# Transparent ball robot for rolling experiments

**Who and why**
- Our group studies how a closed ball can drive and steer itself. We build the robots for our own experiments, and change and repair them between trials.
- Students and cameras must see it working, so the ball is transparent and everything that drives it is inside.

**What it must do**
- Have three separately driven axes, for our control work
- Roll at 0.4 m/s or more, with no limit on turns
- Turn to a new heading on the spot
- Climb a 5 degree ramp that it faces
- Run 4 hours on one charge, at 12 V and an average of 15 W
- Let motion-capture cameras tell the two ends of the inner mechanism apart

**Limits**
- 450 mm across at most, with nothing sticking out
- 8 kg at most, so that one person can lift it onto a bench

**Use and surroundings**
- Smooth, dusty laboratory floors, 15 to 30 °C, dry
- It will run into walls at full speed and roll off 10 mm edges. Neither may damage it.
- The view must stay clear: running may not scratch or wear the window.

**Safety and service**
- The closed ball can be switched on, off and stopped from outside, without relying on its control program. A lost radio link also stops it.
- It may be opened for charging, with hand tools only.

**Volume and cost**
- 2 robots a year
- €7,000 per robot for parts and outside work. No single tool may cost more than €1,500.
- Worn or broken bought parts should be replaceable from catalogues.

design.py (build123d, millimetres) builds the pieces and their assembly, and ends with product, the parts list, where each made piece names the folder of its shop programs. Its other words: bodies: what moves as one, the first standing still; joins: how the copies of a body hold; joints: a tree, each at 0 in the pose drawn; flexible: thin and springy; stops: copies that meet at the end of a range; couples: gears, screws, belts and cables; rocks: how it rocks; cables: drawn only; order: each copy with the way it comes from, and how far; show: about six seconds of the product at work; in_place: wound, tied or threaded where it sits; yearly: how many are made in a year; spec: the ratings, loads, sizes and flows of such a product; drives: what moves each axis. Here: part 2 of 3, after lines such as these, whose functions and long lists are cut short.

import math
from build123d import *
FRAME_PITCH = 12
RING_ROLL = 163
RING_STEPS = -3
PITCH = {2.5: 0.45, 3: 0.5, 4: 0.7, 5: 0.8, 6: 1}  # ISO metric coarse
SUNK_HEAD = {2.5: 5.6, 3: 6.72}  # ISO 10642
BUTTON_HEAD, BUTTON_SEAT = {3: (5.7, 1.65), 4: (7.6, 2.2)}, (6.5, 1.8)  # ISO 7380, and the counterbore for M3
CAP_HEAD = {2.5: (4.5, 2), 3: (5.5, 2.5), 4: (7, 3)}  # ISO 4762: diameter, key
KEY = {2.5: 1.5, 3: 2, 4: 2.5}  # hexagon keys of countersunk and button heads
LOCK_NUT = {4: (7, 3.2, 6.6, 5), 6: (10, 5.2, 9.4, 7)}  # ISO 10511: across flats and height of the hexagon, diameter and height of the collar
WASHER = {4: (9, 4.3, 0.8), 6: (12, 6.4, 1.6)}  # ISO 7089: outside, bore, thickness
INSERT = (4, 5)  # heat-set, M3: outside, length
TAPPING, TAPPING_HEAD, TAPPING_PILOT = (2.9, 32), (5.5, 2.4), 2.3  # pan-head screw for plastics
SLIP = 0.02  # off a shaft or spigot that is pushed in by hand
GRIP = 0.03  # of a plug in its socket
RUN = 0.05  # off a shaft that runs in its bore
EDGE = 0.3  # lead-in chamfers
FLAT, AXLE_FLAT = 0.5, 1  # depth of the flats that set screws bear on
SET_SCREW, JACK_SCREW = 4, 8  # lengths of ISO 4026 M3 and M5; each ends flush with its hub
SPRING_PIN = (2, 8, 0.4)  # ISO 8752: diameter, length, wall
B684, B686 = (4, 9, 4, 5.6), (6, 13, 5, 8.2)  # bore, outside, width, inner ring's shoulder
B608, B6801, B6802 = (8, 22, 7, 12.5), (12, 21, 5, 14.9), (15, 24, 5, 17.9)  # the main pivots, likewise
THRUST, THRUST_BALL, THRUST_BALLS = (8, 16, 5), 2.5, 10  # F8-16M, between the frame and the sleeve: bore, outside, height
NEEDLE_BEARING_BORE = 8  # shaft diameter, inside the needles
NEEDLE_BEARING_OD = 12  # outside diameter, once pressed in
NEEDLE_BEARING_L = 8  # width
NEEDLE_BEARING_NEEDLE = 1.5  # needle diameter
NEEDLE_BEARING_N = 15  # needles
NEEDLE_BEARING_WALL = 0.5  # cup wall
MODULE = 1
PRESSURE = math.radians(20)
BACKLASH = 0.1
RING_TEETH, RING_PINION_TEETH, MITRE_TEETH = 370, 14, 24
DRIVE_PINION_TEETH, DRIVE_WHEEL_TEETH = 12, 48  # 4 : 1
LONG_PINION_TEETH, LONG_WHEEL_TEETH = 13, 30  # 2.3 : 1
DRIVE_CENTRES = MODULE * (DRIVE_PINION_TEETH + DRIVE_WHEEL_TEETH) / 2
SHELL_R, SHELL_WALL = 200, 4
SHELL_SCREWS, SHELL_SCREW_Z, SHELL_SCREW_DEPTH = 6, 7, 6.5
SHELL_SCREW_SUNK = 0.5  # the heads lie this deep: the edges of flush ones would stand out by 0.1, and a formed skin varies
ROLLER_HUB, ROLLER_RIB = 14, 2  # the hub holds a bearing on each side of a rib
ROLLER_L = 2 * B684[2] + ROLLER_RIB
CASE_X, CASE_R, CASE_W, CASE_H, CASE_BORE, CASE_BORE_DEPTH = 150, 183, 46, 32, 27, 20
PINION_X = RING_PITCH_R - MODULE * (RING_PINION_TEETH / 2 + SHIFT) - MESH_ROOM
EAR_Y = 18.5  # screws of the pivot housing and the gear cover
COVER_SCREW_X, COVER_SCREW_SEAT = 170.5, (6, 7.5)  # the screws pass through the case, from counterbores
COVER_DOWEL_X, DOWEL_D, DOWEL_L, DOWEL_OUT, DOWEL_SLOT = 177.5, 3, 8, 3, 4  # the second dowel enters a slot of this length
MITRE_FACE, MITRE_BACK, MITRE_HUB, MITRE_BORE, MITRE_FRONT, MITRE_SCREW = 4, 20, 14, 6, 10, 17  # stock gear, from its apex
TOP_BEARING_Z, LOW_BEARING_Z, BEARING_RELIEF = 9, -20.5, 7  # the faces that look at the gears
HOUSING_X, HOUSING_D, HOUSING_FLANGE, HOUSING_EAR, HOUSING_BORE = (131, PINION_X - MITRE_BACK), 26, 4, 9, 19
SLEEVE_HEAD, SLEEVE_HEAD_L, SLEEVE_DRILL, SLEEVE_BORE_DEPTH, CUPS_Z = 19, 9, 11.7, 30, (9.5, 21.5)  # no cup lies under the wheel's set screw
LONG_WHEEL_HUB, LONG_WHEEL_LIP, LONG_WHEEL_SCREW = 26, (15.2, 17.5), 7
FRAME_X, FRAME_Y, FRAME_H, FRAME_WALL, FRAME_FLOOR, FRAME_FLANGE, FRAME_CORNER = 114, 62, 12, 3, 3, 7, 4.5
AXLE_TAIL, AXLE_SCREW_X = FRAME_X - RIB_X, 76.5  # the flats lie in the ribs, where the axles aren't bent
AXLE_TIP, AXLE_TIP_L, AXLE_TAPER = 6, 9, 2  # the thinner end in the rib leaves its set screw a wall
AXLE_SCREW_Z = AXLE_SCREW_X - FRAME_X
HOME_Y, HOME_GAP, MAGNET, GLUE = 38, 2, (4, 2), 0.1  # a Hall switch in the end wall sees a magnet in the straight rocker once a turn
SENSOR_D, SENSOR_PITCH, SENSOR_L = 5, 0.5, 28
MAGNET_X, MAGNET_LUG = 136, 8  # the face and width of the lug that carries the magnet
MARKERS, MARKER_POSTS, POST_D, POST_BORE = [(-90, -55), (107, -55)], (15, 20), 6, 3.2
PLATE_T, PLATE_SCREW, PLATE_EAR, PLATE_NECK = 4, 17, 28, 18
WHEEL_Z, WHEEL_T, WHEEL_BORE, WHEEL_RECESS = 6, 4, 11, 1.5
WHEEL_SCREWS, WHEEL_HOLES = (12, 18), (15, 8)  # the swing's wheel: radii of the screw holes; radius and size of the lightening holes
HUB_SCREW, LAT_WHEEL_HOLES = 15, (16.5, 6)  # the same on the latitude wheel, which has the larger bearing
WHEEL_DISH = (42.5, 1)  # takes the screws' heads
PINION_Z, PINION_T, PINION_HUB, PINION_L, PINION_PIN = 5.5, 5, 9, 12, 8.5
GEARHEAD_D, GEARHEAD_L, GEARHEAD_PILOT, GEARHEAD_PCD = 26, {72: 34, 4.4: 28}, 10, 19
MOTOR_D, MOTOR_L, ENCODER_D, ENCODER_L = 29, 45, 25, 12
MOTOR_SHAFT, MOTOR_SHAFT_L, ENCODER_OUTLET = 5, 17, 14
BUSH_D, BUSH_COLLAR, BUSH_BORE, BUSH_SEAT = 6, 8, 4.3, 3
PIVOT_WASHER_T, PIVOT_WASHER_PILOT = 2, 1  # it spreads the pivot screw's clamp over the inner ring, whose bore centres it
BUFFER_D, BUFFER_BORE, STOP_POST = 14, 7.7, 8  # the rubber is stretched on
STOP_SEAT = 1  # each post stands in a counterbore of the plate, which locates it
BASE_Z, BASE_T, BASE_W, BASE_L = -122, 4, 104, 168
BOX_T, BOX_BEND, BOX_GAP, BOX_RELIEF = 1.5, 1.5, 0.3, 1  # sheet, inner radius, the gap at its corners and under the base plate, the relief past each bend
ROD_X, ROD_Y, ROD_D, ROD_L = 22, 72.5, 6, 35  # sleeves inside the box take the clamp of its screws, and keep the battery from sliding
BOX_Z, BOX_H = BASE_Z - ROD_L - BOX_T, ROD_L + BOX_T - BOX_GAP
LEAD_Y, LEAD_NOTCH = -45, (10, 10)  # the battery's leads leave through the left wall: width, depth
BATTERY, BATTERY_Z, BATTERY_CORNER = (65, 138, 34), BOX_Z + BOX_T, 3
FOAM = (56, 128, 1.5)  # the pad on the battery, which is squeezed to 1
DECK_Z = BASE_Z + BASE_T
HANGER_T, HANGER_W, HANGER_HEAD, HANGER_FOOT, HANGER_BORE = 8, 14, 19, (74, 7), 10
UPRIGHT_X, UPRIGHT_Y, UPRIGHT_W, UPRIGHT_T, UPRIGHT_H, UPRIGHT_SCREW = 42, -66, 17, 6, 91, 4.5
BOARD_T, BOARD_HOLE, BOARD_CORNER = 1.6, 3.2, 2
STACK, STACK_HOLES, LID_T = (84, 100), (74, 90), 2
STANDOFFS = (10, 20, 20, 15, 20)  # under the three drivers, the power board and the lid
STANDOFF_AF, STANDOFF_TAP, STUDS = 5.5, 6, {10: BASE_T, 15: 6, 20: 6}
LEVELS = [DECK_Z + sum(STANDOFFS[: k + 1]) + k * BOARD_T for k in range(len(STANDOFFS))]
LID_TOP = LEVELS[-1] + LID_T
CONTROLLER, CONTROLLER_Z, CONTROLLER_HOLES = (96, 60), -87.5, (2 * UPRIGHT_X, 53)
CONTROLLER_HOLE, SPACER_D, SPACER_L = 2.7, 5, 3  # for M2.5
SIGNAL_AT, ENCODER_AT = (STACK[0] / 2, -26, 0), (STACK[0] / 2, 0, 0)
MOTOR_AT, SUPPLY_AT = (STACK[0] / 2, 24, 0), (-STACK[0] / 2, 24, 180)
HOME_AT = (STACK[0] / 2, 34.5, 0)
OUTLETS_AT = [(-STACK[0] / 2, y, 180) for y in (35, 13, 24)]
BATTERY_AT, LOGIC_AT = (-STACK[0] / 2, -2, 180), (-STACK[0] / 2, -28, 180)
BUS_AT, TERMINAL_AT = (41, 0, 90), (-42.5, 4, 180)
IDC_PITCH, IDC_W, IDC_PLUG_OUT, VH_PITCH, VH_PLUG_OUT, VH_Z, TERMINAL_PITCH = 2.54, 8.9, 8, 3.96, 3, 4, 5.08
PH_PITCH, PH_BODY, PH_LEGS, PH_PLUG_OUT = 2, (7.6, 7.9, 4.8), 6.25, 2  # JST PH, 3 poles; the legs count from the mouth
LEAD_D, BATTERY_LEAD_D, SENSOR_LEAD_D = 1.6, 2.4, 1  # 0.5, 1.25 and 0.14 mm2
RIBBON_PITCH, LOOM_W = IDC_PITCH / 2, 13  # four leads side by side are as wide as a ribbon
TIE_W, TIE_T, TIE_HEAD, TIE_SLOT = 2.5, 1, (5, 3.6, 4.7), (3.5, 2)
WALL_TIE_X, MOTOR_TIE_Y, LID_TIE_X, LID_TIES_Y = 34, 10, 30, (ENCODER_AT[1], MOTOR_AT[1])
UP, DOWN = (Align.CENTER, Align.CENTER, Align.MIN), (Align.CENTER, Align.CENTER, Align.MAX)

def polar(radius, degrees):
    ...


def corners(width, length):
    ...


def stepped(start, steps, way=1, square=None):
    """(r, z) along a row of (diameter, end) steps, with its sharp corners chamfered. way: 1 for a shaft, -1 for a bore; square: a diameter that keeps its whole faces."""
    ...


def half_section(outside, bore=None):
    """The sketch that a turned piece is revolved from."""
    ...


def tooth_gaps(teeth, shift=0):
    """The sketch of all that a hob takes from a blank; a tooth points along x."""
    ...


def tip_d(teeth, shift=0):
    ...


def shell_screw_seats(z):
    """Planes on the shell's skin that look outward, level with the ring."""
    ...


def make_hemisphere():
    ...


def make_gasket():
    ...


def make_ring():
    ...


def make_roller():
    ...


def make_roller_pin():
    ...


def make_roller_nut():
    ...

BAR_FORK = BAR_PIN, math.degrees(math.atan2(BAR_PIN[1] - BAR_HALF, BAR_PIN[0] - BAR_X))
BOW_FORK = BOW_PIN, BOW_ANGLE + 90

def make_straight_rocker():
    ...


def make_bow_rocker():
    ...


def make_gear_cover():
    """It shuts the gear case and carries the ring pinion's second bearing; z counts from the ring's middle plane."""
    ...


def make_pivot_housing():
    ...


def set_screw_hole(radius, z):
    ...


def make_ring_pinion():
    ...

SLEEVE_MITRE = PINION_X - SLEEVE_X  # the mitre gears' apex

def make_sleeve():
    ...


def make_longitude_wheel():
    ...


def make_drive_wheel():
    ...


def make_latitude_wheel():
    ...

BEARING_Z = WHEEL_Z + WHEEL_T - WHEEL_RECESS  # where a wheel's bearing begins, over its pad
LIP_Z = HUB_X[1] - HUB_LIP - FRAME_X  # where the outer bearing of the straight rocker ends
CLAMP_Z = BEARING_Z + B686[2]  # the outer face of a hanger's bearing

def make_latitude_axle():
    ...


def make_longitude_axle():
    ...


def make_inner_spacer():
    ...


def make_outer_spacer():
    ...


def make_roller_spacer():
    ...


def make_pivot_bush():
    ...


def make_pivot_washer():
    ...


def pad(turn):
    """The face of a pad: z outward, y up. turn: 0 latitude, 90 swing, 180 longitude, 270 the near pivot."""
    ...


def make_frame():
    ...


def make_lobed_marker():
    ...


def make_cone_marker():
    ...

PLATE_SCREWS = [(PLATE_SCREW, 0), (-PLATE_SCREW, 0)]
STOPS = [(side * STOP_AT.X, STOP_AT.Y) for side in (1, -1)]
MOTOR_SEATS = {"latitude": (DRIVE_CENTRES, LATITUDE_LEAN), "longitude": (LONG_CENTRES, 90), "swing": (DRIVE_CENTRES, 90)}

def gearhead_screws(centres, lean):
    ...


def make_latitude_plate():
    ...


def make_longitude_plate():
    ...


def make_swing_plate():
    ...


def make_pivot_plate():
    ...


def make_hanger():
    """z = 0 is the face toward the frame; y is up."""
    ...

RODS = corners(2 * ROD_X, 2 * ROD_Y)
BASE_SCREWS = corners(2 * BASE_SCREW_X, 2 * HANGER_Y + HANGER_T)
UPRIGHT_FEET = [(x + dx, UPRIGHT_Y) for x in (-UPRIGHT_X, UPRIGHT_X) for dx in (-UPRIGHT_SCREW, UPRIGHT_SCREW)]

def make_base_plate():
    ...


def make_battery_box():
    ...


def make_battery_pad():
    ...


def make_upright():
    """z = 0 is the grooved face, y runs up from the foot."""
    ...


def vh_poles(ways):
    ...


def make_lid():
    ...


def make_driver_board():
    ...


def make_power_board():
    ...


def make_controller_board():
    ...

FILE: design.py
# ---- Bought units


def make_mitre_gear():
    """Stock gear; its apex is the origin, the hub lies at -z, and a tooth and the set screw point along x."""
    slant = math.sqrt(0.5)
    heel = MODULE * MITRE_TEETH / 2 / slant
    toe = heel - MITRE_FACE
    on_cone = lambda length, height: (slant * length * (1 + height / heel), -slant * length * (1 - height / heel))
    half_gap = lambda height: (math.pi * MODULE / 2 + 1.5 * BACKLASH) / 2 + height * math.tan(PRESSURE) + 0.09 * height * abs(height + 0.5) * (height > -0.5)
    rim = [(MITRE_HUB / 2, -MITRE_BACK), (MITRE_HUB / 2, on_cone(heel, -3)[1]), on_cone(heel, -3), on_cone(heel, MODULE), on_cone(toe, MODULE), (2 * slant * toe - MITRE_FRONT, -MITRE_FRONT)]
    heights = (-1.25, -0.5, 0.3, 1.2)
    notch = [(h, half_gap(h)) for h in heights] + [(h, -half_gap(h)) for h in heights[::-1]]
    ends = [Wire.make_polygon([(on_cone(length, h)[0], y * length / heel, on_cone(length, h)[1]) for h, y in notch]) for length in (toe - 0.5, heel + 0.5)]
    with BuildPart() as gear:
        revolve(half_section(rim), Axis.Z)
        with PolarLocations(0, MITRE_TEETH, 180 / MITRE_TEETH):
            add(Solid.make_loft(ends, True), mode=Mode.SUBTRACT)
        with Locations((0, 0, -MITRE_FRONT)):
            Hole(MITRE_BORE / 2)
        set_screw_hole(MITRE_HUB / 2, -MITRE_SCREW)
    return gear.part


def pin_hole(z):
    with Locations(Plane((0, 0, z), z_dir=(1, 0, 0))):
        Hole(SPRING_PIN[0] / 2)


def make_motor_pinion(teeth):
    """Stock gear, with a cross hole in its hub."""
    with BuildPart() as pinion:
        revolve(half_section(stepped(0, [(tip_d(teeth), PINION_T), (PINION_HUB, PINION_L)]), stepped(0, [(MOTOR_SHAFT, PINION_L)], -1)), Axis.Z)
        extrude(tooth_gaps(teeth), PINION_T, (0, 0, 1), mode=Mode.SUBTRACT)
        pin_hole(PINION_PIN)
    return pinion.part


def make_gearhead(ratio):
    """Its mounting face is z = 0, and the motor lies at -z."""
    with BuildPart() as head:
        revolve(half_section(stepped(-GEARHEAD_L[ratio], [(GEARHEAD_D, 0), (GEARHEAD_PILOT - SLIP, 2)])), Axis.Z)
        Hole(MOTOR_SHAFT / 2 + RUN, 8)
        Cylinder(MOTOR_SHAFT / 2 + RUN, 2, align=UP, mode=Mode.SUBTRACT)
        with PolarLocations(GEARHEAD_PCD / 2, 3):
            Hole(2.5 / 2, 5.5)
    return head.part


def make_motor():
    with BuildPart() as motor:
        Cylinder(MOTOR_D / 2, MOTOR_L, align=DOWN)
        fillet(motor.edges().filter_by(GeomType.CIRCLE), 0.8)
    return motor.part


def make_encoder():
    with BuildPart() as encoder:
        Cylinder(ENCODER_D / 2, ENCODER_L, align=DOWN)
        fillet(encoder.edges().group_by(Axis.Z)[0], 1.5)
        for side, width in ((Align.MIN, 15), (Align.MAX, 8)):  # outlets of the ribbon and of the motor's leads
            with Locations((0, 0, -ENCODER_L / 2)):
                Box(ENCODER_OUTLET, width, 5, align=(side, Align.CENTER, Align.CENTER))
    return encoder.part


def make_output_shaft():
    with BuildPart() as shaft:
        revolve(half_section(stepped(-8, [(MOTOR_SHAFT, MOTOR_SHAFT_L)])), Axis.Z)
        pin_hole(PINION_Z + PINION_PIN)
    return shaft.part


def make_battery():
    with BuildPart() as pack:
        Box(*BATTERY, align=UP)
        fillet(pack.edges().filter_by(Axis.Z), BATTERY_CORNER)
        fillet(pack.edges().group_by(Axis.Z)[0], BOX_BEND)
    return pack.part


def make_home_sensor():
    """A threaded barrel; its face is z = 0, and its lead leaves at -z."""
    with BuildPart() as sensor:
        revolve(half_section(stepped(-SENSOR_L, [(SENSOR_D, 0)])), Axis.Z)
    return sensor.part


def make_tie(core, top, leads):
    """Drawn tight round a section, and round the leads that lie on it at y = top."""
    with BuildSketch() as loop:
        add(core)
        with Locations((0, top)):
            Rectangle(LOOM_W, leads, align=(Align.CENTER, Align.MIN))
        make_hull()
    with BuildPart() as tie:
        extrude(offset(loop.sketch, TIE_T, mode=Mode.PRIVATE), TIE_W / 2, both=True)
        extrude(loop.sketch, TIE_W, both=True, mode=Mode.SUBTRACT)
        with Locations((0, top + leads, 0)):
            Box(*TIE_HEAD, align=(Align.CENTER, Align.MIN, Align.CENTER))
    return tie.part


def idc_length(ways):
    return (ways / 2 + 3) * IDC_PITCH


def make_box_header(ways, lying):
    """IEC 60603-13, 2.54 mm, with its key slot. Lying: its mouth is x = 0 and looks along x; standing: the mouth looks up."""
    mouth = Plane((0, 0, IDC_W / 2), (0, 1, 0), (1, 0, 0)) if lying else Plane.XY.offset(IDC_W)
    with BuildPart() as header:
        with Locations(mouth):
            Box(idc_length(ways), IDC_W, IDC_W, align=DOWN)
            Box(idc_length(ways) - 2.4 - GRIP, 6.4 - GRIP, 6.5, align=DOWN, mode=Mode.SUBTRACT)
            with Locations((0, IDC_W / 2, 0)):
                Box(4.5, 4, 6.5, align=DOWN, mode=Mode.SUBTRACT)
    return header.part


def make_ribbon_plug(ways):
    """With its strain relief clip; z = 0 is the header's mouth."""
    with BuildPart() as plug:
        with Locations((0, 0, -6.5)):
            Box(idc_length(ways) - 2.4, 6.4, 6.5 + IDC_PLUG_OUT, align=UP)
            with Locations((0, 3.2, 0)):
                Box(3.8, 2, 6.5, align=UP)  # key
        chamfer(plug.edges().group_by(Axis.Z)[-1], 0.5)
    return plug.part


def make_power_header(ways):
    """JST VH, side entry; its posts end at x = 0."""
    with BuildPart() as header:
        with Locations((-9.3, 0, 0)):
            Box(3.2, ways * VH_PITCH, 8.5, align=UP)
        with Locations((-7.7, 0, 7.5)):
            Box(6, 4, 1, align=(Align.MIN, Align.CENTER, Align.MIN))  # lock tongue, which keys the plug
        for y in vh_poles(ways):
            with Locations((-14, y, VH_Z)):
                Box(14, 1.14, 1.14, align=(Align.MIN, Align.CENTER, Align.CENTER))
    return header.part


def make_power_plug(ways):
    with BuildPart() as plug:
        with Locations((-7.7, 0, 0.5)):
            Box(7.7 + VH_PLUG_OUT, ways * VH_PITCH, 7, align=(Align.MIN, Align.CENTER, Align.MIN))
        with Locations((VH_PLUG_OUT, 0, 7.5)):
            Box(4, 4, 2, align=(Align.MAX, Align.CENTER, Align.MIN))  # latch
        for y in vh_poles(ways):
            with Locations((-8, y, VH_Z)):
                Box(8.5, 1.14 - GRIP, 1.14 - GRIP, align=(Align.MIN, Align.CENTER, Align.CENTER), mode=Mode.SUBTRACT)
    return plug.part


def make_sensor_header():
    """JST PH, side entry; its mouth is x = 0 and looks along x."""
    length, width, height = PH_BODY
    with BuildPart() as header:
        with Locations((0, 0, height / 2)):
            Box(length, width, height, align=(Align.MAX, Align.CENTER, Align.CENTER))
            Box(10, width - 1.2 - GRIP, height - 1.2 - GRIP, mode=Mode.SUBTRACT)
        with Locations((0, 0, height)):
            Box(10, 3, 2, mode=Mode.SUBTRACT)  # key slot
    return header.part


def make_sensor_plug():
    _, width, height = PH_BODY
    with BuildPart() as plug:
        with Locations((PH_PLUG_OUT, 0, height / 2)):
            Box(PH_PLUG_OUT + 5, width - 1.2, height - 1.2, align=(Align.MAX, Align.CENTER, Align.CENTER))
            Box(PH_PLUG_OUT + 5, 2.6, height / 2, align=(Align.MAX, Align.CENTER, Align.MIN))  # key
    return plug.part


def make_terminal_block():
    """Three screw clamps; the wires enter from +x."""
    with BuildPart() as block:
        with BuildSketch(Plane.XZ):
            Polygon((-5.2, 0), (4.6, 0), (4.6, 7), (2.6, 11), (-3.2, 11), (-5.2, 7), align=None)
        extrude(amount=1.5 * TERMINAL_PITCH, both=True)
        for y in (-TERMINAL_PITCH, 0, TERMINAL_PITCH):
            with Locations((4.6, y, VH_Z)):
                Box(8, 3.2, 3.6, mode=Mode.SUBTRACT)
            with Locations((0, y, 11)):
                Hole(1.9, 2)
    return block.part


def make_bearing_inner(size):
    d, _, width, shoulder = size
    cut = 0.3 if d >= 8 else 0.2
    with BuildPart() as ring:
        revolve(half_section([(shoulder / 2, 0), (shoulder / 2, width)], [(d / 2 + cut, 0), (d / 2, cut), (d / 2, width - cut), (d / 2 + cut, width)]), Axis.Z)
    return ring.part


def make_bearing_outer(size):
    _, d, width, shoulder = size
    with BuildPart() as ring:
        revolve(half_section(stepped(0, [(d, width)]), [(shoulder / 2 + RUN, 0), (shoulder / 2 + RUN, width)]), Axis.Z)
    return ring.part


def make_needle_bearing_cup():
    with BuildPart() as cup:
        Cylinder(NEEDLE_BEARING_OD / 2, NEEDLE_BEARING_L)
        fillet(cup.edges().filter_by(GeomType.CIRCLE), 0.8 * NEEDLE_BEARING_WALL)  # drawn and rolled over
        Cylinder(NEEDLE_BEARING_OD / 2 - NEEDLE_BEARING_WALL, NEEDLE_BEARING_L - 2 * NEEDLE_BEARING_WALL, mode=Mode.SUBTRACT)
        Cylinder(NEEDLE_BEARING_BORE / 2 + 0.2 * NEEDLE_BEARING_NEEDLE, NEEDLE_BEARING_L, mode=Mode.SUBTRACT)  # the lips keep the cage in
    return Pos(0, 0, NEEDLE_BEARING_L / 2) * cup.part


def make_needle_bearing_needles():
    middle, room = (NEEDLE_BEARING_BORE + NEEDLE_BEARING_NEEDLE) / 2, NEEDLE_BEARING_L - 2 * NEEDLE_BEARING_WALL
    with BuildPart() as needles:
        Cylinder(middle + 0.25 * NEEDLE_BEARING_NEEDLE, room - 0.2)  # the cage
        Cylinder(middle - 0.2 * NEEDLE_BEARING_NEEDLE, room, mode=Mode.SUBTRACT)
        with PolarLocations(middle, NEEDLE_BEARING_N):
            Cylinder(NEEDLE_BEARING_NEEDLE / 2 - 0.01, room - 0.4 * NEEDLE_BEARING_NEEDLE - 0.6)
    return Pos(0, 0, NEEDLE_BEARING_L / 2) * needles.part


def thrust_washer(inside, outside, z):
    """A grooved washer of the thrust bearing, with its back at z."""
    with BuildPart() as washer:
        with Locations((0, 0, z)):
            Cylinder(outside / 2, THRUST[2] / 2 - 0.275 * THRUST_BALL, align=DOWN if z else UP)
        Hole(inside / 2, 2 * THRUST[2])
        with Locations((0, 0, THRUST[2] / 2)):
            Torus((THRUST[0] + THRUST[1]) / 4, THRUST_BALL / 2 + 0.01, mode=Mode.SUBTRACT)
    return washer.part


def make_thrust_shaft_washer():
    return thrust_washer(THRUST[0], THRUST[1] - 0.2, 0)


def make_thrust_housing_washer():
    return thrust_washer(THRUST[0] + 0.2, THRUST[1], THRUST[2])


def make_thrust_balls():
    middle = (THRUST[0] + THRUST[1]) / 4
    with BuildPart() as balls:
        with Locations((0, 0, THRUST[2] / 2)):
            Cylinder(middle + 0.6 * THRUST_BALL, 0.35 * THRUST_BALL)  # the cage
            Cylinder(middle - 0.6 * THRUST_BALL, THRUST_BALL, mode=Mode.SUBTRACT)
            with PolarLocations(middle, THRUST_BALLS):
                Sphere(THRUST_BALL / 2)
    return balls.part


def hexagon(across, z):
    with BuildSketch(Plane.XY.offset(z)) as plan:
        RegularPolygon(across / 2, 6, major_radius=False)
    return plan.sketch


def make_cap_screw(d, length):
    head, key = CAP_HEAD[d]
    with BuildPart() as screw:
        revolve(half_section(stepped(-length, [(d, 0)])[:2] + [(d / 2, 0), (head / 2, 0), (head / 2, d - EDGE), (head / 2 - EDGE, d)]), Axis.Z)
        extrude(hexagon(key, d), -0.55 * d, mode=Mode.SUBTRACT)
    return screw.part


def make_sunk_screw(d, length):
    with BuildPart() as screw:
        revolve(half_section(stepped(-length, [(d, 0)])[:2] + [(d / 2, (d - SUNK_HEAD[d]) / 2), (SUNK_HEAD[d] / 2, 0)]), Axis.Z)
        extrude(hexagon(KEY[d], 0), -0.44 * d, mode=Mode.SUBTRACT)
    return screw.part


def make_button_screw(d, length):
    rim, height = BUTTON_HEAD[d][0] / 2, BUTTON_HEAD[d][1]
    with BuildPart() as screw:
        with BuildSketch(Plane.XZ):
            with BuildLine():
                Polyline((0.4 * d, height), (0, height), (0, -length), *stepped(-length, [(d, 0)])[:2], (d / 2, 0), (rim, 0), (rim, 0.08 * d))
                RadiusArc((rim, 0.08 * d), (0.4 * d, height), -1.1 * d)
            make_face()
        revolve(axis=Axis.Z)
        extrude(hexagon(KEY[d], height), -0.35 * d, mode=Mode.SUBTRACT)
    return screw.part


def make_tapping_screw():
    (d, length), (head, height) = TAPPING, TAPPING_HEAD
    with BuildPart() as screw:
        revolve(half_section([(0.1 * d, -length), (d / 2, 0.8 * d - length), (d / 2, 0), (head / 2, 0), (head / 2, 0.6 * height), (head / 3, height)]), Axis.Z)
        with Locations((0, 0, height)), PolarLocations(0, 2, angular_range=180):
            Box(d, 0.2 * d, height / 2, align=DOWN, mode=Mode.SUBTRACT)  # cross recess
    return screw.part


def make_set_screw(d, length):
    with BuildPart() as screw:
        revolve(half_section(stepped(-length, [(d, 0)])), Axis.Z)
        extrude(hexagon(d / 2, 0), -0.39 * length, mode=Mode.SUBTRACT)
    return screw.part


def make_spring_pin():
    d, length, wall = SPRING_PIN
    with BuildPart() as pin:
        Cylinder(d / 2, length)
        chamfer(pin.edges().filter_by(GeomType.CIRCLE), wall / 2)
        Hole(d / 2 - wall)
        Box(d, 0.6 * wall, length, align=(Align.MIN, Align.CENTER, Align.CENTER), mode=Mode.SUBTRACT)  # the slot
    return pin.part


def make_tube(outside, inside, length):
    with BuildPart() as tube:
        Cylinder(outside / 2, length, align=UP)
        Hole(inside / 2)
    return tube.part


def make_insert():
    with BuildPart() as insert:
        Cylinder(INSERT[0] / 2, INSERT[1], align=DOWN)
        Hole(3 / 2)
    return insert.part


def make_magnet():
    with BuildPart() as magnet:
        Cylinder(MAGNET[0] / 2, MAGNET[1], align=UP)
        chamfer(magnet.edges().filter_by(GeomType.CIRCLE), 0.2)
    return magnet.part


def make_sensor_nut():
    """ISO 4035 M5 x 0.5."""
    with BuildPart() as nut:
        extrude(hexagon(8, 0), 2.5)
        Hole(SENSOR_D / 2)
    return nut.part


def make_dowel():
    with BuildPart() as dowel:
        revolve(half_section(stepped(0, [(DOWEL_D, DOWEL_L)])), Axis.Z)
    return dowel.part


def make_lock_nut(d):
    across, hexagon_h, collar, height = LOCK_NUT[d]
    with BuildPart() as nut:
        extrude(hexagon(across, 0), hexagon_h)
        Cylinder(collar / 2, height, align=UP)
        chamfer(nut.edges().group_by(Axis.Z)[-1], 0.5)
        Hole(d / 2)
    return nut.part


def make_standoff(length):
    with BuildPart() as standoff:
        Cylinder(0.59 * STANDOFF_AF, length, align=UP)
        chamfer(standoff.edges().filter_by(GeomType.CIRCLE), 0.08 * STANDOFF_AF)
        with BuildSketch():
            RegularPolygon(STANDOFF_AF / 2, 6, major_radius=False, rotation=30)
        extrude(amount=length, mode=Mode.INTERSECT)
        with Locations((0, 0, length)):
            Hole(3 / 2, STANDOFF_TAP)
        Cylinder(3 / 2 - 0.65 * PITCH[3], 1.5 * PITCH[3], align=DOWN)  # undercut
        with Locations((0, 0, -1.5 * PITCH[3])):
            Cylinder(3 / 2, STUDS[length] - 1.5 * PITCH[3], align=DOWN)
        chamfer(standoff.edges().group_by(Axis.Z)[0], 0.6 * PITCH[3])
    return standoff.part


# ---- Where the links stand

PENDULUM = Pos(0, 0, SHELL_R)
FRAME = PENDULUM * Rot(0, FRAME_PITCH, 0)
CARRIAGE = FRAME * Rot(RING_ROLL, 0, 0)
SHELL = CARRIAGE * Rot(0, 0, RING_STEPS * 360 / RING_TEETH)
BOW = CARRIAGE * Rot(0, 0, 180)
FLIP = Rot(180, 0, 0)
ROLLERS = [rocker * Location((x, side * y, 0), side * (heading - 90)) for rocker, ((x, y), heading) in ((CARRIAGE, BAR_FORK), (BOW, BOW_FORK)) for side in (1, -1)]
LAT, SWING, LONG, NEAR = (FRAME * pad(turn).location for turn in range(0, 360, 90))
HANGERS = [PENDULUM * pad(turn).location * Pos(0, 0, WHEEL_Z + WHEEL_T) for turn in (270, 90)]
LAT_HUB, LONG_HUB = CARRIAGE * pad(0).location, CARRIAGE * pad(180).location


def meshing(place, seat, wheel_turn, wheel_teeth, teeth):
    """A motor's shaft, turned so that its pinion's teeth lie in the gaps of the wheel."""
    centres, lean = seat
    return place * Pos(*polar(centres, lean)) * Rot(0, 0, lean + (180 - (180 - (lean - wheel_turn) * wheel_teeth) / teeth) % (360 / teeth))


SLEEVE_TURN = 180 / MITRE_TEETH
SLEEVE_PLACE = LONG_HUB * Pos(0, 0, WHEEL_Z) * Rot(0, 0, SLEEVE_TURN)
PINION_PLACE = BOW * Pos(PINION_X, 0, 0)
MITRES = [SLEEVE_PLACE * Pos(0, 0, SLEEVE_MITRE), PINION_PLACE]
DRIVES = {"latitude": LAT, "swing": SWING, "longitude": LONG}
GEARING = {"latitude": 72, "swing": 72, "longitude": 4.4}
HEADS = {name: place * Pos(*polar(*MOTOR_SEATS[name])) * Rot(0, 0, MOTOR_SEATS[name][1]) for name, place in DRIVES.items()}
MOTORS = {name: head * Pos(0, 0, -GEARHEAD_L[GEARING[name]]) for name, head in HEADS.items()}
ENCODER_CAPS = {name: place * Pos(0, 0, -MOTOR_L) * Rot(0, 0, (0 if name == "longitude" else -90) - MOTOR_SEATS[name][1]) for name, place in MOTORS.items()}
SHAFTS = {
    "latitude": meshing(LAT, MOTOR_SEATS["latitude"], RING_ROLL, DRIVE_WHEEL_TEETH, DRIVE_PINION_TEETH),
    "swing": meshing(SWING, MOTOR_SEATS["swing"], -90 - FRAME_PITCH, DRIVE_WHEEL_TEETH, DRIVE_PINION_TEETH),
    "longitude": meshing(LONG, MOTOR_SEATS["longitude"], SLEEVE_TURN - RING_ROLL, LONG_WHEEL_TEETH, LONG_PINION_TEETH),
}


def on_flat(shaft, d, z, depth=FLAT):
    """A set screw whose tip is on a shaft's flat."""
    return shaft * Pos(d / 2 - depth + SET_SCREW, 0, z) * Rot(0, 90, 0)


def on_board(board, at):
    return board * Pos(at[0], at[1], BOARD_T) * Rot(0, 0, at[2])


AXLES = [place * Rot(0, 0, -90) for place in (LAT, LONG)]
BOARDS = [PENDULUM * Pos(0, 0, z) for z in LEVELS]
UPRIGHTS = [PENDULUM * Pos(x, UPRIGHT_Y - UPRIGHT_T / 2, DECK_Z) * Rot(90, 0, 0) for x in (-UPRIGHT_X, UPRIGHT_X)]
FRONT = PENDULUM * Pos(0, UPRIGHT_Y - UPRIGHT_T / 2 - SPACER_L, CONTROLLER_Z) * Rot(90, 0, 0)
SIGNALS, ENCODERS, MOTOR_SOCKETS, SUPPLIES, HOMES = ([on_board(board, at) for board in BOARDS[:3]] for at in (SIGNAL_AT, ENCODER_AT, MOTOR_AT, SUPPLY_AT, HOME_AT))
OUTLETS = [on_board(BOARDS[3], at) for at in OUTLETS_AT]
BATTERY_SOCKET, LOGIC_SOCKET = on_board(BOARDS[3], BATTERY_AT), on_board(BOARDS[3], LOGIC_AT)
BUS, TERMINAL = on_board(FRONT, BUS_AT), on_board(FRONT, TERMINAL_AT)
LYING_MOUTH = Plane((0, 0, IDC_W / 2), (0, 1, 0), (1, 0, 0)).location
STOP_PLACES, STOP_L = [SWING * Pos(x, y) for x, y in STOPS], WHEEL_Z + WHEEL_T + HANGER_T
HOME_Z = MAGNET_X - FRAME_X
MARKER_FEET = [FRAME * Pos(x, y, FRAME_FLOOR - FRAME_H / 2) for x, y in MARKERS]
SENSOR = LAT * Pos(HOME_Y, 0, HOME_Z - HOME_GAP)
RAIL_W = FRAME_WALL + FRAME_FLANGE
LID_TIES = [PENDULUM * Pos(LID_TIE_X, y, LID_TOP - LID_T / 2) * Plane.YZ.location for y in LID_TIES_Y]
BEARINGS = {
    B684: [place * Pos(0, 0, z) for place in ROLLERS for z in (-ROLLER_L / 2, ROLLER_RIB / 2)] + [PINION_PLACE * Pos(0, 0, z) for z in (TOP_BEARING_Z, LOW_BEARING_Z - B684[2])],
    B686: [place * Pos(0, 0, BEARING_Z) for place in (NEAR, SWING)],
    B608: [LAT_HUB * Pos(0, 0, z) for z in (BEARING_Z, LIP_Z - B608[2])],
    B6801: [LONG_HUB * Pos(0, 0, HOUSING_X[1] - B6801[2] - FRAME_X)],
    B6802: [LONG_HUB * Pos(0, 0, HOUSING_X[0] - FRAME_X)],
}

if __name__ == "__main__":
    hemisphere, roller, roller_pin, roller_nut, mitre = make_hemisphere(), make_roller(), make_roller_pin(), make_roller_nut(), make_mitre_gear()
    drive_pinion, bush, pivot_washer, hanger, upright = make_motor_pinion(DRIVE_PINION_TEETH), make_pivot_bush(), make_pivot_washer(), make_hanger(), make_upright()
    gearhead, motor, encoder, output, driver = make_gearhead(72), make_motor(), make_encoder(), make_output_shaft(), make_driver_board()
    inner, outer = ({size: make(size) for size in BEARINGS} for make in (make_bearing_inner, make_bearing_outer))
    cap = {size: make_cap_screw(*size) for size in ((2.5, 10), (3, 6), (3, 10), (3, 30), (4, 25), (4, 30))}
    small_sunk, short_sunk, button, long_button = make_sunk_screw(2.5, 8), make_sunk_screw(3, 10), make_button_screw(3, 10), make_button_screw(4, 40)
    set_screw, tapping, insert = make_set_screw(3, SET_SCREW), make_tapping_screw(), make_insert()
    dowel, spring_pin, nut, cup, cage = make_dowel(), make_spring_pin(), make_lock_nut(4), make_needle_bearing_cup(), make_needle_bearing_needles()
    roller_spacer, spacer, rod = make_roller_spacer(), make_tube(SPACER_D, CONTROLLER_HOLE, SPACER_L), make_tube(ROD_D, BUSH_BORE, ROD_L)
    stop_post, buffer, washer = make_tube(STOP_POST, BUSH_BORE, STOP_L - PLATE_T + STOP_SEAT), make_tube(BUFFER_D, BUFFER_BORE, HANGER_T), make_tube(*WASHER[4])
    standoff = {length: make_standoff(length) for length in set(STANDOFFS)}
    posts = lambda length: [board * Pos(x, y, -length) * standoff[length] for board, size in zip(BOARDS, STANDOFFS) if size == length for x, y in corners(*STACK_HOLES)]
    box_header, ribbon_plug, power_header, power_plug = make_box_header(10, True), make_ribbon_plug(10), make_power_header(2), make_power_plug(2)
    sensor_header = make_sensor_header()
    power_sockets = MOTOR_SOCKETS + SUPPLIES + OUTLETS + [BATTERY_SOCKET]
    assembly = Compound(children=[
        SHELL * hemisphere,  # Hemisphere-1
        SHELL * FLIP * hemisphere,  # Hemisphere-2
        SHELL * make_ring(),  # Ring-1
        SHELL * make_gasket(),  # Gasket-1
        *[SHELL * seat.location * Pos(0, 0, -SHELL_SCREW_SUNK) * small_sunk for z in (SHELL_SCREW_Z, -SHELL_SCREW_Z) for seat in shell_screw_seats(z)],  # Shell screw
        CARRIAGE * make_straight_rocker(),  # Straight rocker-1
        BOW * make_bow_rocker(),  # Bow rocker-1
        *[place * roller for place in ROLLERS],  # Roller
        *[place * Pos(0, 0, -ROLLER_RIB / 2) * roller_spacer for place in ROLLERS],  # Roller spacer
        *[place * roller_pin for place in ROLLERS],  # Roller pin
        *[place * roller_nut for place in ROLLERS],  # Roller nut
        BOW * FLIP * make_gear_cover(),  # Gear cover-1
        *[BOW * Pos(COVER_SCREW_X, y, -CASE_H / 2) * insert for y in (EAR_Y, -EAR_Y)],  # Cover insert
        *[BOW * Pos(COVER_DOWEL_X, y, -CASE_H / 2 - DOWEL_OUT) * dowel for y in (EAR_Y, -EAR_Y)],  # Dowel
        *[BOW * Pos(COVER_SCREW_X, y, CASE_H / 2 - COVER_SCREW_SEAT[1]) * cap[3, 30] for y in (EAR_Y, -EAR_Y)],  # Cover screw
        LONG_HUB * Pos(0, 0, HOUSING_X[0] - FRAME_X) * make_pivot_housing(),  # Pivot housing-1
        *[LONG_HUB * Pos(x, 0, CASE_X - HOUSING_FLANGE - FRAME_X) * FLIP * cap[3, 10] for x in (EAR_Y, -EAR_Y)],  # Housing screw
        PINION_PLACE * make_ring_pinion(),  # Ring pinion-1
        SLEEVE_PLACE * make_sleeve(),  # Sleeve-1
        SLEEVE_PLACE * make_longitude_wheel(),  # Longitude wheel-1
        *[place * mitre for place in MITRES],  # Mitre gear

        *[on_flat(place, MITRE_BORE, -MITRE_SCREW) * set_screw for place in MITRES],  # Hub screw
        on_flat(SLEEVE_PLACE, SLEEVE_HEAD, LONG_WHEEL_SCREW) * set_screw,  # Hub screw-3
        *[SLEEVE_PLACE * Pos(0, 0, z) * cup for z in CUPS_Z],  # Needle cup
        *[SLEEVE_PLACE * Pos(0, 0, z) * cage for z in CUPS_Z],  # Needle cage
        LAT_HUB * Pos(0, 0, WHEEL_Z) * make_latitude_wheel(),  # Latitude wheel-1
        HANGERS[1] * Pos(0, 0, -WHEEL_T) * Rot(0, 0, -90) * make_drive_wheel(),  # Drive wheel-1
        *[LAT_HUB * Pos(x, 0, WHEEL_Z + WHEEL_DISH[1]) * FLIP * button for x in (HUB_SCREW, -HUB_SCREW)],  # Rocker screw
        LAT_HUB * Pos(HOME_Y, 0, HOME_Z) * make_magnet(),  # Home magnet-1
        *[place * inner[B684] for place in BEARINGS[B684]],  # Bearing 684 inner ring
        *[place * outer[B684] for place in BEARINGS[B684]],  # Bearing 684 outer ring
        *[place * inner[B686] for place in BEARINGS[B686]],  # Bearing 686 inner ring
        *[place * outer[B686] for place in BEARINGS[B686]],  # Bearing 686 outer ring
        *[place * inner[B6801] for place in BEARINGS[B6801]],  # Bearing 6801 inner ring
        *[place * outer[B6801] for place in BEARINGS[B6801]],  # Bearing 6801 outer ring
        *[place * inner[B6802] for place in BEARINGS[B6802]],  # Bearing 6802 inner ring
        *[place * outer[B6802] for place in BEARINGS[B6802]],  # Bearing 6802 outer ring
        *[place * inner[B608] for place in BEARINGS[B608]],  # Bearing 608 inner ring
        *[place * outer[B608] for place in BEARINGS[B608]],  # Bearing 608 outer ring
        FRAME * make_frame(),  # Frame-1
        AXLES[0] * make_latitude_axle(),  # Latitude axle-1
        AXLES[1] * make_longitude_axle(),  # Longitude axle-1
        *[on_flat(place, AXLE_TIP, AXLE_SCREW_Z, AXLE_FLAT) * set_screw for place in AXLES],  # Axle screw
        LAT * Pos(0, 0, -AXLE_TAIL - JACK_SCREW) * FLIP * make_set_screw(5, JACK_SCREW),  # Jack screw-1
        LONG * Pos(0, 0, PLATE_T) * make_thrust_shaft_washer(),  # Thrust bearing shaft washer-1
        LONG * Pos(0, 0, PLATE_T) * make_thrust_balls(),  # Thrust bearing balls-1
        LONG * Pos(0, 0, PLATE_T) * make_thrust_housing_washer(),  # Thrust bearing housing washer-1
        SENSOR * make_home_sensor(),  # Home sensor-1
        LAT * Pos(HOME_Y, 0, 0) * make_sensor_nut(),  # Sensor nut-1
        LAT * Pos(0, 0, BEARING_Z + B608[2]) * make_inner_spacer(),  # Inner spacer-1
        LAT_HUB * Pos(0, 0, BEARING_Z + B608[2]) * make_outer_spacer(),  # Outer spacer-1
        LAT * Pos(0, 0, LIP_Z) * make_tube(*WASHER[6]),  # Axle washer-1
        LAT * Pos(0, 0, LIP_Z + WASHER[6][2]) * make_lock_nut(6),  # Axle nut-1
        LAT * make_latitude_plate(),  # Latitude plate-1
        SWING * make_swing_plate(),  # Swing plate-1
        LONG * make_longitude_plate(),  # Longitude plate-1
        NEAR * make_pivot_plate(),  # Pivot plate-1
        *[place * Pos(x, y, PLATE_T - BUTTON_SEAT[1]) * button for place in (LAT, SWING, LONG, NEAR) for x, y in PLATE_SCREWS],  # Plate screw
        *[place * Pos(0, 0, PLATE_T - STOP_SEAT) * stop_post for place in STOP_PLACES],  # Stop post
        *[place * Pos(0, 0, STOP_L - HANGER_T) * buffer for place in STOP_PLACES],  # Stop buffer
        *[place * Pos(0, 0, STOP_L) * washer for place in STOP_PLACES],  # Stop washer
        *[place * Pos(0, 0, STOP_L + WASHER[4][2]) * cap[4, 25] for place in STOP_PLACES],  # Stop screw
        *[place * FLIP * nut for place in STOP_PLACES],  # Stop nut
        *[HEADS[name] * gearhead for name in ("latitude", "swing")],  # Gearhead
        *[MOTORS[name] * motor for name in ("latitude", "swing")],  # Motor
        *[ENCODER_CAPS[name] * encoder for name in ("latitude", "swing")],  # Encoder
        *[SHAFTS[name] * output for name in ("latitude", "swing")],  # Output shaft
        HEADS["longitude"] * make_gearhead(4.4),  # Longitude gearhead-1
        MOTORS["longitude"] * motor,  # Longitude motor-1
        ENCODER_CAPS["longitude"] * encoder,  # Longitude encoder-1
        SHAFTS["longitude"] * output,  # Longitude output shaft-1
        *[place * Pos(x, y, PLATE_T) * small_sunk for name, place in DRIVES.items() for x, y in gearhead_screws(*MOTOR_SEATS[name])],  # Gearhead screw
        *[SHAFTS[name] * Pos(0, 0, PINION_Z) * drive_pinion for name in ("latitude", "swing")],  # Drive pinion
        SHAFTS["longitude"] * Pos(0, 0, PINION_Z) * make_motor_pinion(LONG_PINION_TEETH),  # Longitude pinion-1
        *[place * Pos(0, 0, PINION_Z + PINION_PIN) * Rot(0, 90, 0) * spring_pin for place in SHAFTS.values()],  # Pinion pin
        MARKER_FEET[0] * make_tube(POST_D, POST_BORE, MARKER_POSTS[0]),  # Short marker post-1
        MARKER_FEET[1] * make_tube(POST_D, POST_BORE, MARKER_POSTS[1]),  # Tall marker post-1
        MARKER_FEET[0] * Pos(0, 0, MARKER_POSTS[0]) * make_lobed_marker(),  # Lobed marker-1
        MARKER_FEET[1] * Pos(0, 0, MARKER_POSTS[1]) * make_cone_marker(),  # Cone marker-1
        *[place * Pos(0, 0, -FRAME_FLOOR) * FLIP * tapping for place in MARKER_FEET],  # Marker screw
        *[place * bush for place in (NEAR, SWING)],  # Pivot bush
        *[place * Pos(0, 0, CLAMP_Z) * pivot_washer for place in (NEAR, SWING)],  # Pivot washer
        *[place * Pos(0, 0, CLAMP_Z + PIVOT_WASHER_T) * cap[4, 30] for place in (NEAR, SWING)],  # Pivot screw
        *[place * hanger for place in HANGERS],  # Hanger
        *[HANGERS[1] * Pos(0, -r, WHEEL_DISH[1] - WHEEL_T) * FLIP * button for r in WHEEL_SCREWS],  # Hanger screw
        PENDULUM * Pos(0, 0, BASE_Z) * make_base_plate(),  # Base plate-1
        *[PENDULUM * Pos(x, y, BASE_Z) * FLIP * short_sunk for x, y in BASE_SCREWS],  # Base screw
        PENDULUM * Pos(0, 0, BATTERY_Z) * make_battery(),  # Battery-1
        PENDULUM * Pos(0, 0, BOX_Z) * make_battery_box(),  # Battery box-1
        PENDULUM * Pos(0, 0, BASE_Z - FOAM[2]) * make_battery_pad(),  # Battery pad-1
        *[PENDULUM * Pos(x, y, BASE_Z - ROD_L) * rod for x, y in RODS],  # Floor sleeve
        *[PENDULUM * Pos(x, y, BOX_Z) * FLIP * long_button for x, y in RODS],  # Floor screw
        *[place * upright for place in UPRIGHTS],  # Upright
        *[PENDULUM * Pos(x, y, BASE_Z) * FLIP * short_sunk for x, y in UPRIGHT_FEET],  # Upright screw
        *posts(10),  # Low standoff
        *posts(15),  # Middle standoff
        *posts(20),  # Tall standoff
        *[place * driver for place in BOARDS[:3]],  # Driver board
        BOARDS[3] * make_power_board(),  # Power board-1
        BOARDS[4] * make_lid(),  # Lid-1
        *[BOARDS[4] * Pos(x, y, LID_T) * cap[3, 6] for x, y in corners(*STACK_HOLES)],  # Lid screw
        FRONT * make_controller_board(),  # Controller board-1
        *[FRONT * Pos(x, y, -SPACER_L) * spacer for x, y in corners(*CONTROLLER_HOLES)],  # Board spacer
        *[FRONT * Pos(x, y, BOARD_T) * cap[2.5, 10] for x, y in corners(*CONTROLLER_HOLES)],  # Board screw
        *[place * box_header for place in SIGNALS + ENCODERS],  # Box header
        *[place * LYING_MOUTH * ribbon_plug for place in SIGNALS + ENCODERS],  # Ribbon plug
        *[place * power_header for place in power_sockets],  # Power header
        *[place * power_plug for place in power_sockets],  # Power plug
        LOGIC_SOCKET * make_power_header(3),  # Logic header-1
        LOGIC_SOCKET * make_power_plug(3),  # Logic plug-1
        BUS * make_box_header(30, False),  # Bus header-1
        BUS * Pos(0, 0, IDC_W) * make_ribbon_plug(30),  # Bus plug-1
        TERMINAL * make_terminal_block(),  # Terminal block-1
        *[place * sensor_header for place in HOMES],  # Sensor header
        HOMES[1] * make_sensor_plug(),  # Sensor plug-1
        FRAME * Pos(WALL_TIE_X, RAIL_W / 2 - FRAME_Y, 0) * Plane.YZ.location * make_tie(Rectangle(RAIL_W, FRAME_H), FRAME_H / 2, RIBBON_PITCH),  # Wall tie-1
        FRAME * Pos(0, MOTOR_TIE_Y, DRIVE_CENTRES) * Plane.XZ.location * make_tie(Circle(MOTOR_D / 2), MOTOR_D / 2, LEAD_D),  # Motor tie-1
        LID_TIES[0] * make_tie(Rectangle(LOOM_W, LID_T), LID_T / 2, 3 * RIBBON_PITCH),  # Ribbon tie-1
        LID_TIES[1] * make_tie(Rectangle(LOOM_W, LID_T), LID_T / 2, LEAD_D),  # Lead tie-1
    ])


# ---- The product


def copies(name, *numbers):
    return [f"{name}-{n}" for n in numbers]


def bearing(size, n):
    return [f"Bearing {size} inner ring-{n}", f"Bearing {size} outer ring-{n}"]


def way(place, x=0, y=0, z=1):
    """A direction of a link, in the product's frame."""
    return [round(v, 6) for v in (place * Pos(x, y, z)).position - place.position]


def hinge(name, on, moves, place, axis, **more):
    return {"name": name, "type": "hinge", "on": on, "moves": moves, "at": list(place.position), "axis": axis, **more}


def put(what, source, travel=30):
    return {"put": [what] if isinstance(what, str) else what, "from": source, "travel": travel}


def group(name, first, *steps):
    return {"group": name, "steps": [{"put": [first] if isinstance(first, str) else first}, *steps]}


def thread(d, start, end, male=False, pitch=None):
    return {"male": male, "d": d, "pitch": pitch or PITCH[d], "from": list(start), "to": list(end)}


def made(folder, material, finish, **more):
    return {"folder": folder, "material": material, "finish": finish, **more}


ALUMINIUM, STAINLESS, GEAR_STEEL = "aluminium 6061-T6", "stainless steel 303", "steel C45"
AXLE_STEEL, RACE_STEEL = "alloy steel 42CrMo4", "bearing steel 100Cr6"  # tempered as sold; hardened and ground for the needles
CASE_STEEL = "case-hardening steel 16MnCr5"  # for the wheels of the rolling and swing drives
THRUST_BEARING = "thrust ball bearing F8-16M, 8 x 16 x 5"
NEEDLE_BEARING = "drawn cup needle bearing HK0808, 8 x 12 x 8"
BLACK, PALE = "#17181b anodised aluminium", "#c9c8b4 plastic"
GEARMOTOR = "gearmotor 12 V 22 W, 29 mm brushed motor with 26 mm planetary gearbox {}:1 and encoder, cross-drilled shaft in ball bearings"
GEARHEAD_THREADS = [thread(2.5, (*polar(GEARHEAD_PCD / 2, a), 0), (*polar(GEARHEAD_PCD / 2, a), -5.5)) for a in (0, 120, 240)]
UNITS = {"latitude": ["Gearhead-1", "Motor-1", "Encoder-1", "Output shaft-1"], "swing": ["Gearhead-2", "Motor-2", "Encoder-2", "Output shaft-2"],
         "longitude": ["Longitude gearhead-1", "Longitude motor-1", "Longitude encoder-1", "Longitude output shaft-1"]}
PINIONS = {"latitude": "Drive pinion-1", "swing": "Drive pinion-2", "longitude": "Longitude pinion-1"}
AXLE, CROSS, NORMAL, RISE, SINK = way(LAT), way(SWING), way(CARRIAGE), [0, 0, 1], [0, 0, -1]
LIP_WAY, OUT_LEFT, TOWARD = way(CARRIAGE, z=-1), way(LONG), way(NEAR)


def gearmotor(ratio, names, grams):
    unit = {"bought": GEARMOTOR.format(ratio), "material": "steel"}
    return dict(zip(names, [{**unit, "finish": "blackened steel", "grams": grams, "threads": GEARHEAD_THREADS}, {**unit, "finish": "zinc steel", "grams": 160},
                            {**unit, "material": "PBT", "finish": "black plastic", "grams": 8}, {**unit, "finish": "steel", "grams": 4}]))


def standoff_unit(length):
    return {"bought": f"male-female hexagon standoff M3 x {length} + {STUDS[length]}, 5.5 across flats, brass", "material": "brass", "finish": "brass", "grams": round(0.22 * length, 1),
            "threads": [thread(3, (0, 0, -1.5 * PITCH[3]), (0, 0, -STUDS[length]), True), thread(3, (0, 0, length), (0, 0, length - STANDOFF_TAP))]}


def spacer_unit(d, length, outside, grams):
    return {"bought": f"round spacer M{d} x {length}, bore {d + 0.2}, outside {outside}, nylon", "material": "PA66", "finish": "black plastic", "grams": grams}


def pinion_unit(teeth):
    return {"bought": f"spur gear, module 1, {teeth} teeth, hardened, bore {MOTOR_SHAFT}, hub with {SPRING_PIN[0]} mm pin hole", "material": GEAR_STEEL, "finish": "blackened steel"}


def connector(name, colour, grams):
    return {"bought": name, "material": "PA66 and tinned brass", "finish": f"{colour} plastic", "grams": grams}


def drive_steps(k, name):
    """A gearmotor with its plate and pinion, and how they go together."""
    out = way(DRIVES[name])
    return [group(f"{name} drive", UNITS[name], put(f"{name.capitalize()} plate-1", out), put(copies("Gearhead screw", *range(3 * k + 1, 3 * k + 4)), out),
                  put(PINIONS[name], out), put(f"Pinion pin-{k + 1}", way(SHAFTS[name], 1, 0, 0), 12))]


def roller_steps(n):
    return [put(f"@roller {n}", way(ROLLERS[n - 1], -1, 0, 0), 22), put(f"Roller pin-{n}", NORMAL), put(f"Roller nut-{n}", LIP_WAY)]


STACK_POSTS = [copies("Low standoff", 1, 2, 3, 4), copies("Tall standoff", 1, 2, 3, 4), copies("Tall standoff", 5, 6, 7, 8), copies("Middle standoff", 1, 2, 3, 4), copies("Tall standoff", 9, 10, 11, 12)]
SOLDERED = {**{f"Driver board-{n}": copies("Box header", n, n + 3) + copies("Power header", n, n + 3) + copies("Sensor header", n) for n in (1, 2, 3)},
            "Power board-1": copies("Power header", 7, 8, 9, 10) + ["Logic header-1"], "Controller board-1": ["Bus header-1", "Terminal block-1"]}
PLUGGED = [*zip(copies("Ribbon plug", *range(1, 7)), copies("Box header", *range(1, 7))), *zip(copies("Power plug", *range(1, 11)), copies("Power header", *range(1, 11))),
           ("Logic plug-1", "Logic header-1"), ("Bus plug-1", "Bus header-1"), ("Sensor plug-1", "Sensor header-2")]
THRUST_PARTS = [f"Thrust bearing {part}-1" for part in ("shaft washer", "balls", "housing washer")]
POSTS, MARKER_HEADS = ["Short marker post-1", "Tall marker post-1"], ["Lobed marker-1", "Cone marker-1"]
TIES = {"Wall tie": "Frame-1", "Motor tie": "Motor-2", "Ribbon tie": "Lid-1", "Lead tie": "Lid-1"}

LINKS = {"frame": FRAME, "pendulum": PENDULUM}
RIBBON_CORES = ["#8a2a28 plastic"] + 9 * ["#b4b8b2 plastic"]  # the red core goes to a driver's pin 1
PAIR_CORES = ["#2a1a18 plastic", "#a82420 plastic"]  # minus on pin 1, plus on pin 2
SENSOR_CORES = ["#1c2c5a plastic", "#1a1a1a plastic", "#4a2c18 plastic"]  # minus, signal, plus


def outlet(link, place, pitch):
    """A cable's end: it leaves along the x axis of place, with its cores side by side along y."""
    return link, place.position, Vector(way(place, 0, 1, 0)) * pitch, Vector(way(place, 1, 0, 0))


def flat_cable(cores, d, start, bends, end, flip=1):
    """Cores side by side between two outlets; a bend is (link, a point on that link, the way across the cores)."""
    bends = [(link, (LINKS[link] * Pos(point)).position, Vector(way(LINKS[link], *across)).normalized()) for link, point, across in bends]
    points = [start[1], *(bend[1] for bend in bends), end[1]]
    ways = [((b - a).normalized() + (c - b).normalized()).normalized() for a, b, c in zip(points, points[1:], points[2:])]
    stops = [start, *((link, point, (across - w * across.dot(w)).normalized() * (d + 0.02), w) for (link, point, across), w in zip(bends, ways)), (end[0], end[1], end[2] * flip, -end[3])]
    return [{"d": d, "finish": finish, "through": [[link, list(point + across * (k - (len(cores) - 1) / 2)), list(w)] for link, point, across, w in stops]} for k, finish in enumerate(cores)]


def ribbon(start, bends, end, flip=1):
    return flat_cable(RIBBON_CORES[::-flip], RIBBON_PITCH - 0.02, start, bends, end, flip)


def pair(start, bends, end, flip=1):
    return flat_cable(PAIR_CORES, LEAD_D, start, bends, end, flip)


def ribbon_end(socket):
    return outlet("pendulum", socket * Pos(IDC_PLUG_OUT, 0, IDC_W / 2), RIBBON_PITCH)


def lead_end(socket):
    return outlet("pendulum", socket * Pos(VH_PLUG_OUT, 0, VH_Z), VH_PITCH)


def bus_end(strip):
    return outlet("pendulum", BUS * Pos(strip * len(RIBBON_CORES) * RIBBON_PITCH, -3.2, IDC_W + IDC_PLUG_OUT / 2) * Rot(0, 0, -90), RIBBON_PITCH)


def motor_end(name, turn, pitch):
    return outlet("frame", ENCODER_CAPS[name] * Rot(0, 0, turn) * Pos(ENCODER_OUTLET, 0, -ENCODER_L / 2), pitch)


F, P, X, Y, Z = "frame", "pendulum", (1, 0, 0), (0, 1, 0), (0, 0, 1)


def over_lid(y, lift):
    """Through a tie on the lid, round its edge and down the side of the stack; lift is the height of the cores over the lid."""
    edge = STACK[0] / 2
    return [(P, (x, y, z), Y) for x, z in ((LID_TIE_X - 10, LID_TOP + lift), (LID_TIE_X, LID_TOP + lift), (edge - 2 + lift / 2, LID_TOP + lift), (edge + 2 + lift, LID_TOP - 5), (edge + 2.5 + lift, LID_TOP - 15 + lift / 2))]


def ribbon_way(layer):
    return over_lid(LID_TIES_Y[0], (layer + 0.5) * RIBBON_PITCH)


def loom_way(place):
    """The way of one of four leads: through the tie on the swing motor, down round the swing's axis and over the lid."""
    aside, top = (place - 1.5) * LOOM_W / 4, DRIVE_CENTRES + (MOTOR_D + LEAD_D) / 2
    middle = [(F, (0, MOTOR_TIE_Y - 5, top + 0.5), X), (F, (0, MOTOR_TIE_Y, top), X), (F, (-4, 20, top + 1), (1, 1, 0)), (F, (-14, 24, 42), Y), (F, (-19, 24, 27), Y), (F, (-15, 24, 8), Y),
              (F, (-9, 24, -7), Y), (P, (3, 24, -19), Y), *over_lid(LID_TIES_Y[1], LEAD_D / 2)]
    return [(link, Vector(point) + Vector(across).normalized() * aside, across) for link, point, across in middle]


def beside_stack(*points):
    return [(P, point, Y) for point in points]


# Rails: the battery gives 12 V, 10 A at most, to the power board through its 10 A fuse.
#   Motor rail, 12 V, 9 A: through the stop relay and a soft start (3 A for 13 ms) to the three outlets, and by a pair to each driver.
#   Logic rail, 12 V, 0.5 A: through the main switch, the key fob's switch and the three-core lead to the controller, which makes 5 V and 3.3 V from it.
#   Sensor rail, 3.3 V, 70 mA: from the controller through the ribbons to the encoders and the home sensor, so that they count on through a stop.
# Drivers, from the lowest: longitude, latitude, swing. Each is an H-bridge limited to 2.9 A, with a pair to its motor, a ribbon to
# its encoder and a ribbon to the controller. There are no holding brakes: while it has its supply, a bridge brakes by shorting its motor.
# The gyro, the accelerometer and the wireless LAN are on the controller. Latitude is homed on its Hall switch, which plugs into its driver,
# and the swing by creeping against both buffers; longitude needs no home, as ring and shell are alike all round.
# Stop: a key fob switches the closed robot on and off through its own receiver on the power board, without the controller; off drops the relay.
# The third core of the logic lead holds the relay in only while the controller pulses its watchdog, so a stop by radio, loss of the link or a
# hung program drops it too. The dropped relay puts a resistor across the motor rail, which brakes the motors through their bridges' diodes.
CABLES = [
    *ribbon(motor_end("longitude", 0, RIBBON_PITCH), [
        (F, (-46, -26, 25), Z), (F, (-63, -31, 33), (0.3, 0, 1)), (F, (-71, -43, 34), (0.4, 0, 1)), (F, (-59, -55, 24), (0.4, 0, 1)), (F, (-34, -57, 15), Z), (F, (0, -57, 15), Z),
        (F, (16, -57, 12), (0, 1, 1)), *((F, (WALL_TIE_X + x, RAIL_W / 2 - FRAME_Y, (FRAME_H + RIBBON_PITCH) / 2), Y) for x in (-5, 0, 4)), (F, (46, -53, 14), Y), (F, (38, -47, 24), Y),
        (F, (14, -44, 28), Y), (F, (-10, -44, 24), Y), (F, (-20, -41, 10), Y), (F, (-13, -34, -5), Y), (P, (3, -20, -14), (-0.5, 1, 0)), (P, (12, -7, -18), (-0.5, 1, 0)), *ribbon_way(2),
        *beside_stack((60, 0, -46), (77, 0, -66), (79, 0, -88), (66, 0, -100))], ribbon_end(ENCODERS[0])),
    *ribbon(motor_end("latitude", 0, RIBBON_PITCH), [
        (F, (24, -13, 5), Y), (F, (11, -8, 4), Y), (F, (1, -3, -4), Y), (P, (4, 0, -16), Y), *ribbon_way(1), *beside_stack((57, 0, -47), (68, 0, -61), (66, 0, -75))], ribbon_end(ENCODERS[1])),
    *ribbon(motor_end("swing", 0, RIBBON_PITCH), [
        (F, (-4, -15, 6), (-1, 1, 0)), (F, (-8, -7, -6), (-0.3, 1, 0)), (P, (1, -1, -20), Y), *ribbon_way(0), *beside_stack((54, 0, -47), (59, 0, -53))], ribbon_end(ENCODERS[2])),
    *ribbon(bus_end(1), [
        (P, (54, -86, -77), Z), (P, (66, -80, -91), (1, 0, 1)), (P, (73, -62, -106), (0.4, 0, 1)), (P, (79, -43, -106), (0, -0.4, 1)), (P, (75, -28, -101), (0, -1, 1)),
        (P, (59, -26, -101), (0, -1, 0))], ribbon_end(SIGNALS[0]), -1),
    *ribbon(bus_end(-1), [
        (P, (53, -83, -99), Z), (P, (59, -73, -97), Z), (P, (64, -57, -92), Z), (P, (80, -44, -86), (0, -0.4, 1)), (P, (78, -29, -80), (0, -1, 1)),
        (P, (58, -26, -79), (0, -1, 0))], ribbon_end(SIGNALS[1]), -1),
    *ribbon(bus_end(0), [
        (P, (52, -82, -86), Z), (P, (57, -72, -82), Z), (P, (63, -57, -75), Z), (P, (76, -44, -68), (0, -0.4, 1)), (P, (73, -29, -60), (0, -1, 1)),
        (P, (58, -26, -58), (0, -1, 0))], ribbon_end(SIGNALS[2]), -1),
    *pair(motor_end("longitude", 180, VH_PITCH), [
        (F, (-34, 24, 32), X), (F, (-29, 14, 45), (0.5, 1, 0)), (F, (-20, -4, 52), (-1, 1, 0)), (F, (-8, -6, 51), (-1, 0, 0)), *((link, point, -Vector(across)) for link, point, across in [
            *loom_way(0), *beside_stack((58, 18, -47), (76, 19, -70), (82, 21, -96), (72, 23, -108), (58, 24, -103))])], lead_end(MOTOR_SOCKETS[0]), -1),
    *pair(motor_end("swing", 180, VH_PITCH), [(F, (0, -15, 52), X), (F, (-1, -4, 50), X), *loom_way(1), *beside_stack((52, 23, -47), (57, 24, -54))], lead_end(MOTOR_SOCKETS[2])),
    *pair(motor_end("latitude", 180, VH_PITCH), [
        (F, (25, -14, 51), (0, -1, 0)), (F, (12, -10, 54), (-0.5, -1, 0)), (F, (3, -3, 50), (-1, 0, 0)), *((link, point, -Vector(across)) for link, point, across in [
            *loom_way(2), *beside_stack((56, 26, -47), (68, 25, -63), (63, 24, -78))])], lead_end(MOTOR_SOCKETS[1]), -1),
    *flat_cable(SENSOR_CORES, SENSOR_LEAD_D, outlet(F, SENSOR * Pos(0, 0, -SENSOR_L) * Rot(0, 90, 0) * Rot(90, 0, 0), SENSOR_LEAD_D), [
        (F, (90, 38, 5), Y), (F, (64, 33, 14), Y), (F, (38, 16, 30), Y), (F, (22, 1, 44), Y), (F, (9, -1, 48), (1, 1, 0)), *loom_way(3), *beside_stack((54, 31, -48), (63, 33, -66), (59, 34.5, -79))],
        outlet(P, HOMES[1] * Pos(PH_PLUG_OUT, 0, PH_BODY[2] / 2), PH_PITCH)),
    *(core for source, socket, bends in zip(OUTLETS, SUPPLIES, [
        [(-58, 34, -48), (-66, 32, -72), (-60, 25, -97)], [(-54, 13, -46), (-61, 14, -62), (-56, 22, -77)], [(-53, 24, -44), (-56, 24, -50), (-53, 24, -56)]])
      for core in pair(lead_end(source), [(P, point, (0, -1, 0)) for point in bends], lead_end(socket))),
    *flat_cable(PAIR_CORES, BATTERY_LEAD_D, outlet(P, PENDULUM * Pos(-BATTERY[0] / 2, LEAD_Y, BOX_Z + BOX_H - LEAD_NOTCH[1] / 2) * Rot(0, 0, 180), VH_PITCH), [
        (P, point, (0, -1, 0)) for point in ((-54, -44, -126), (-64, -32, -108), (-62, -12, -70), (-60, -2, -47))], lead_end(BATTERY_SOCKET)),
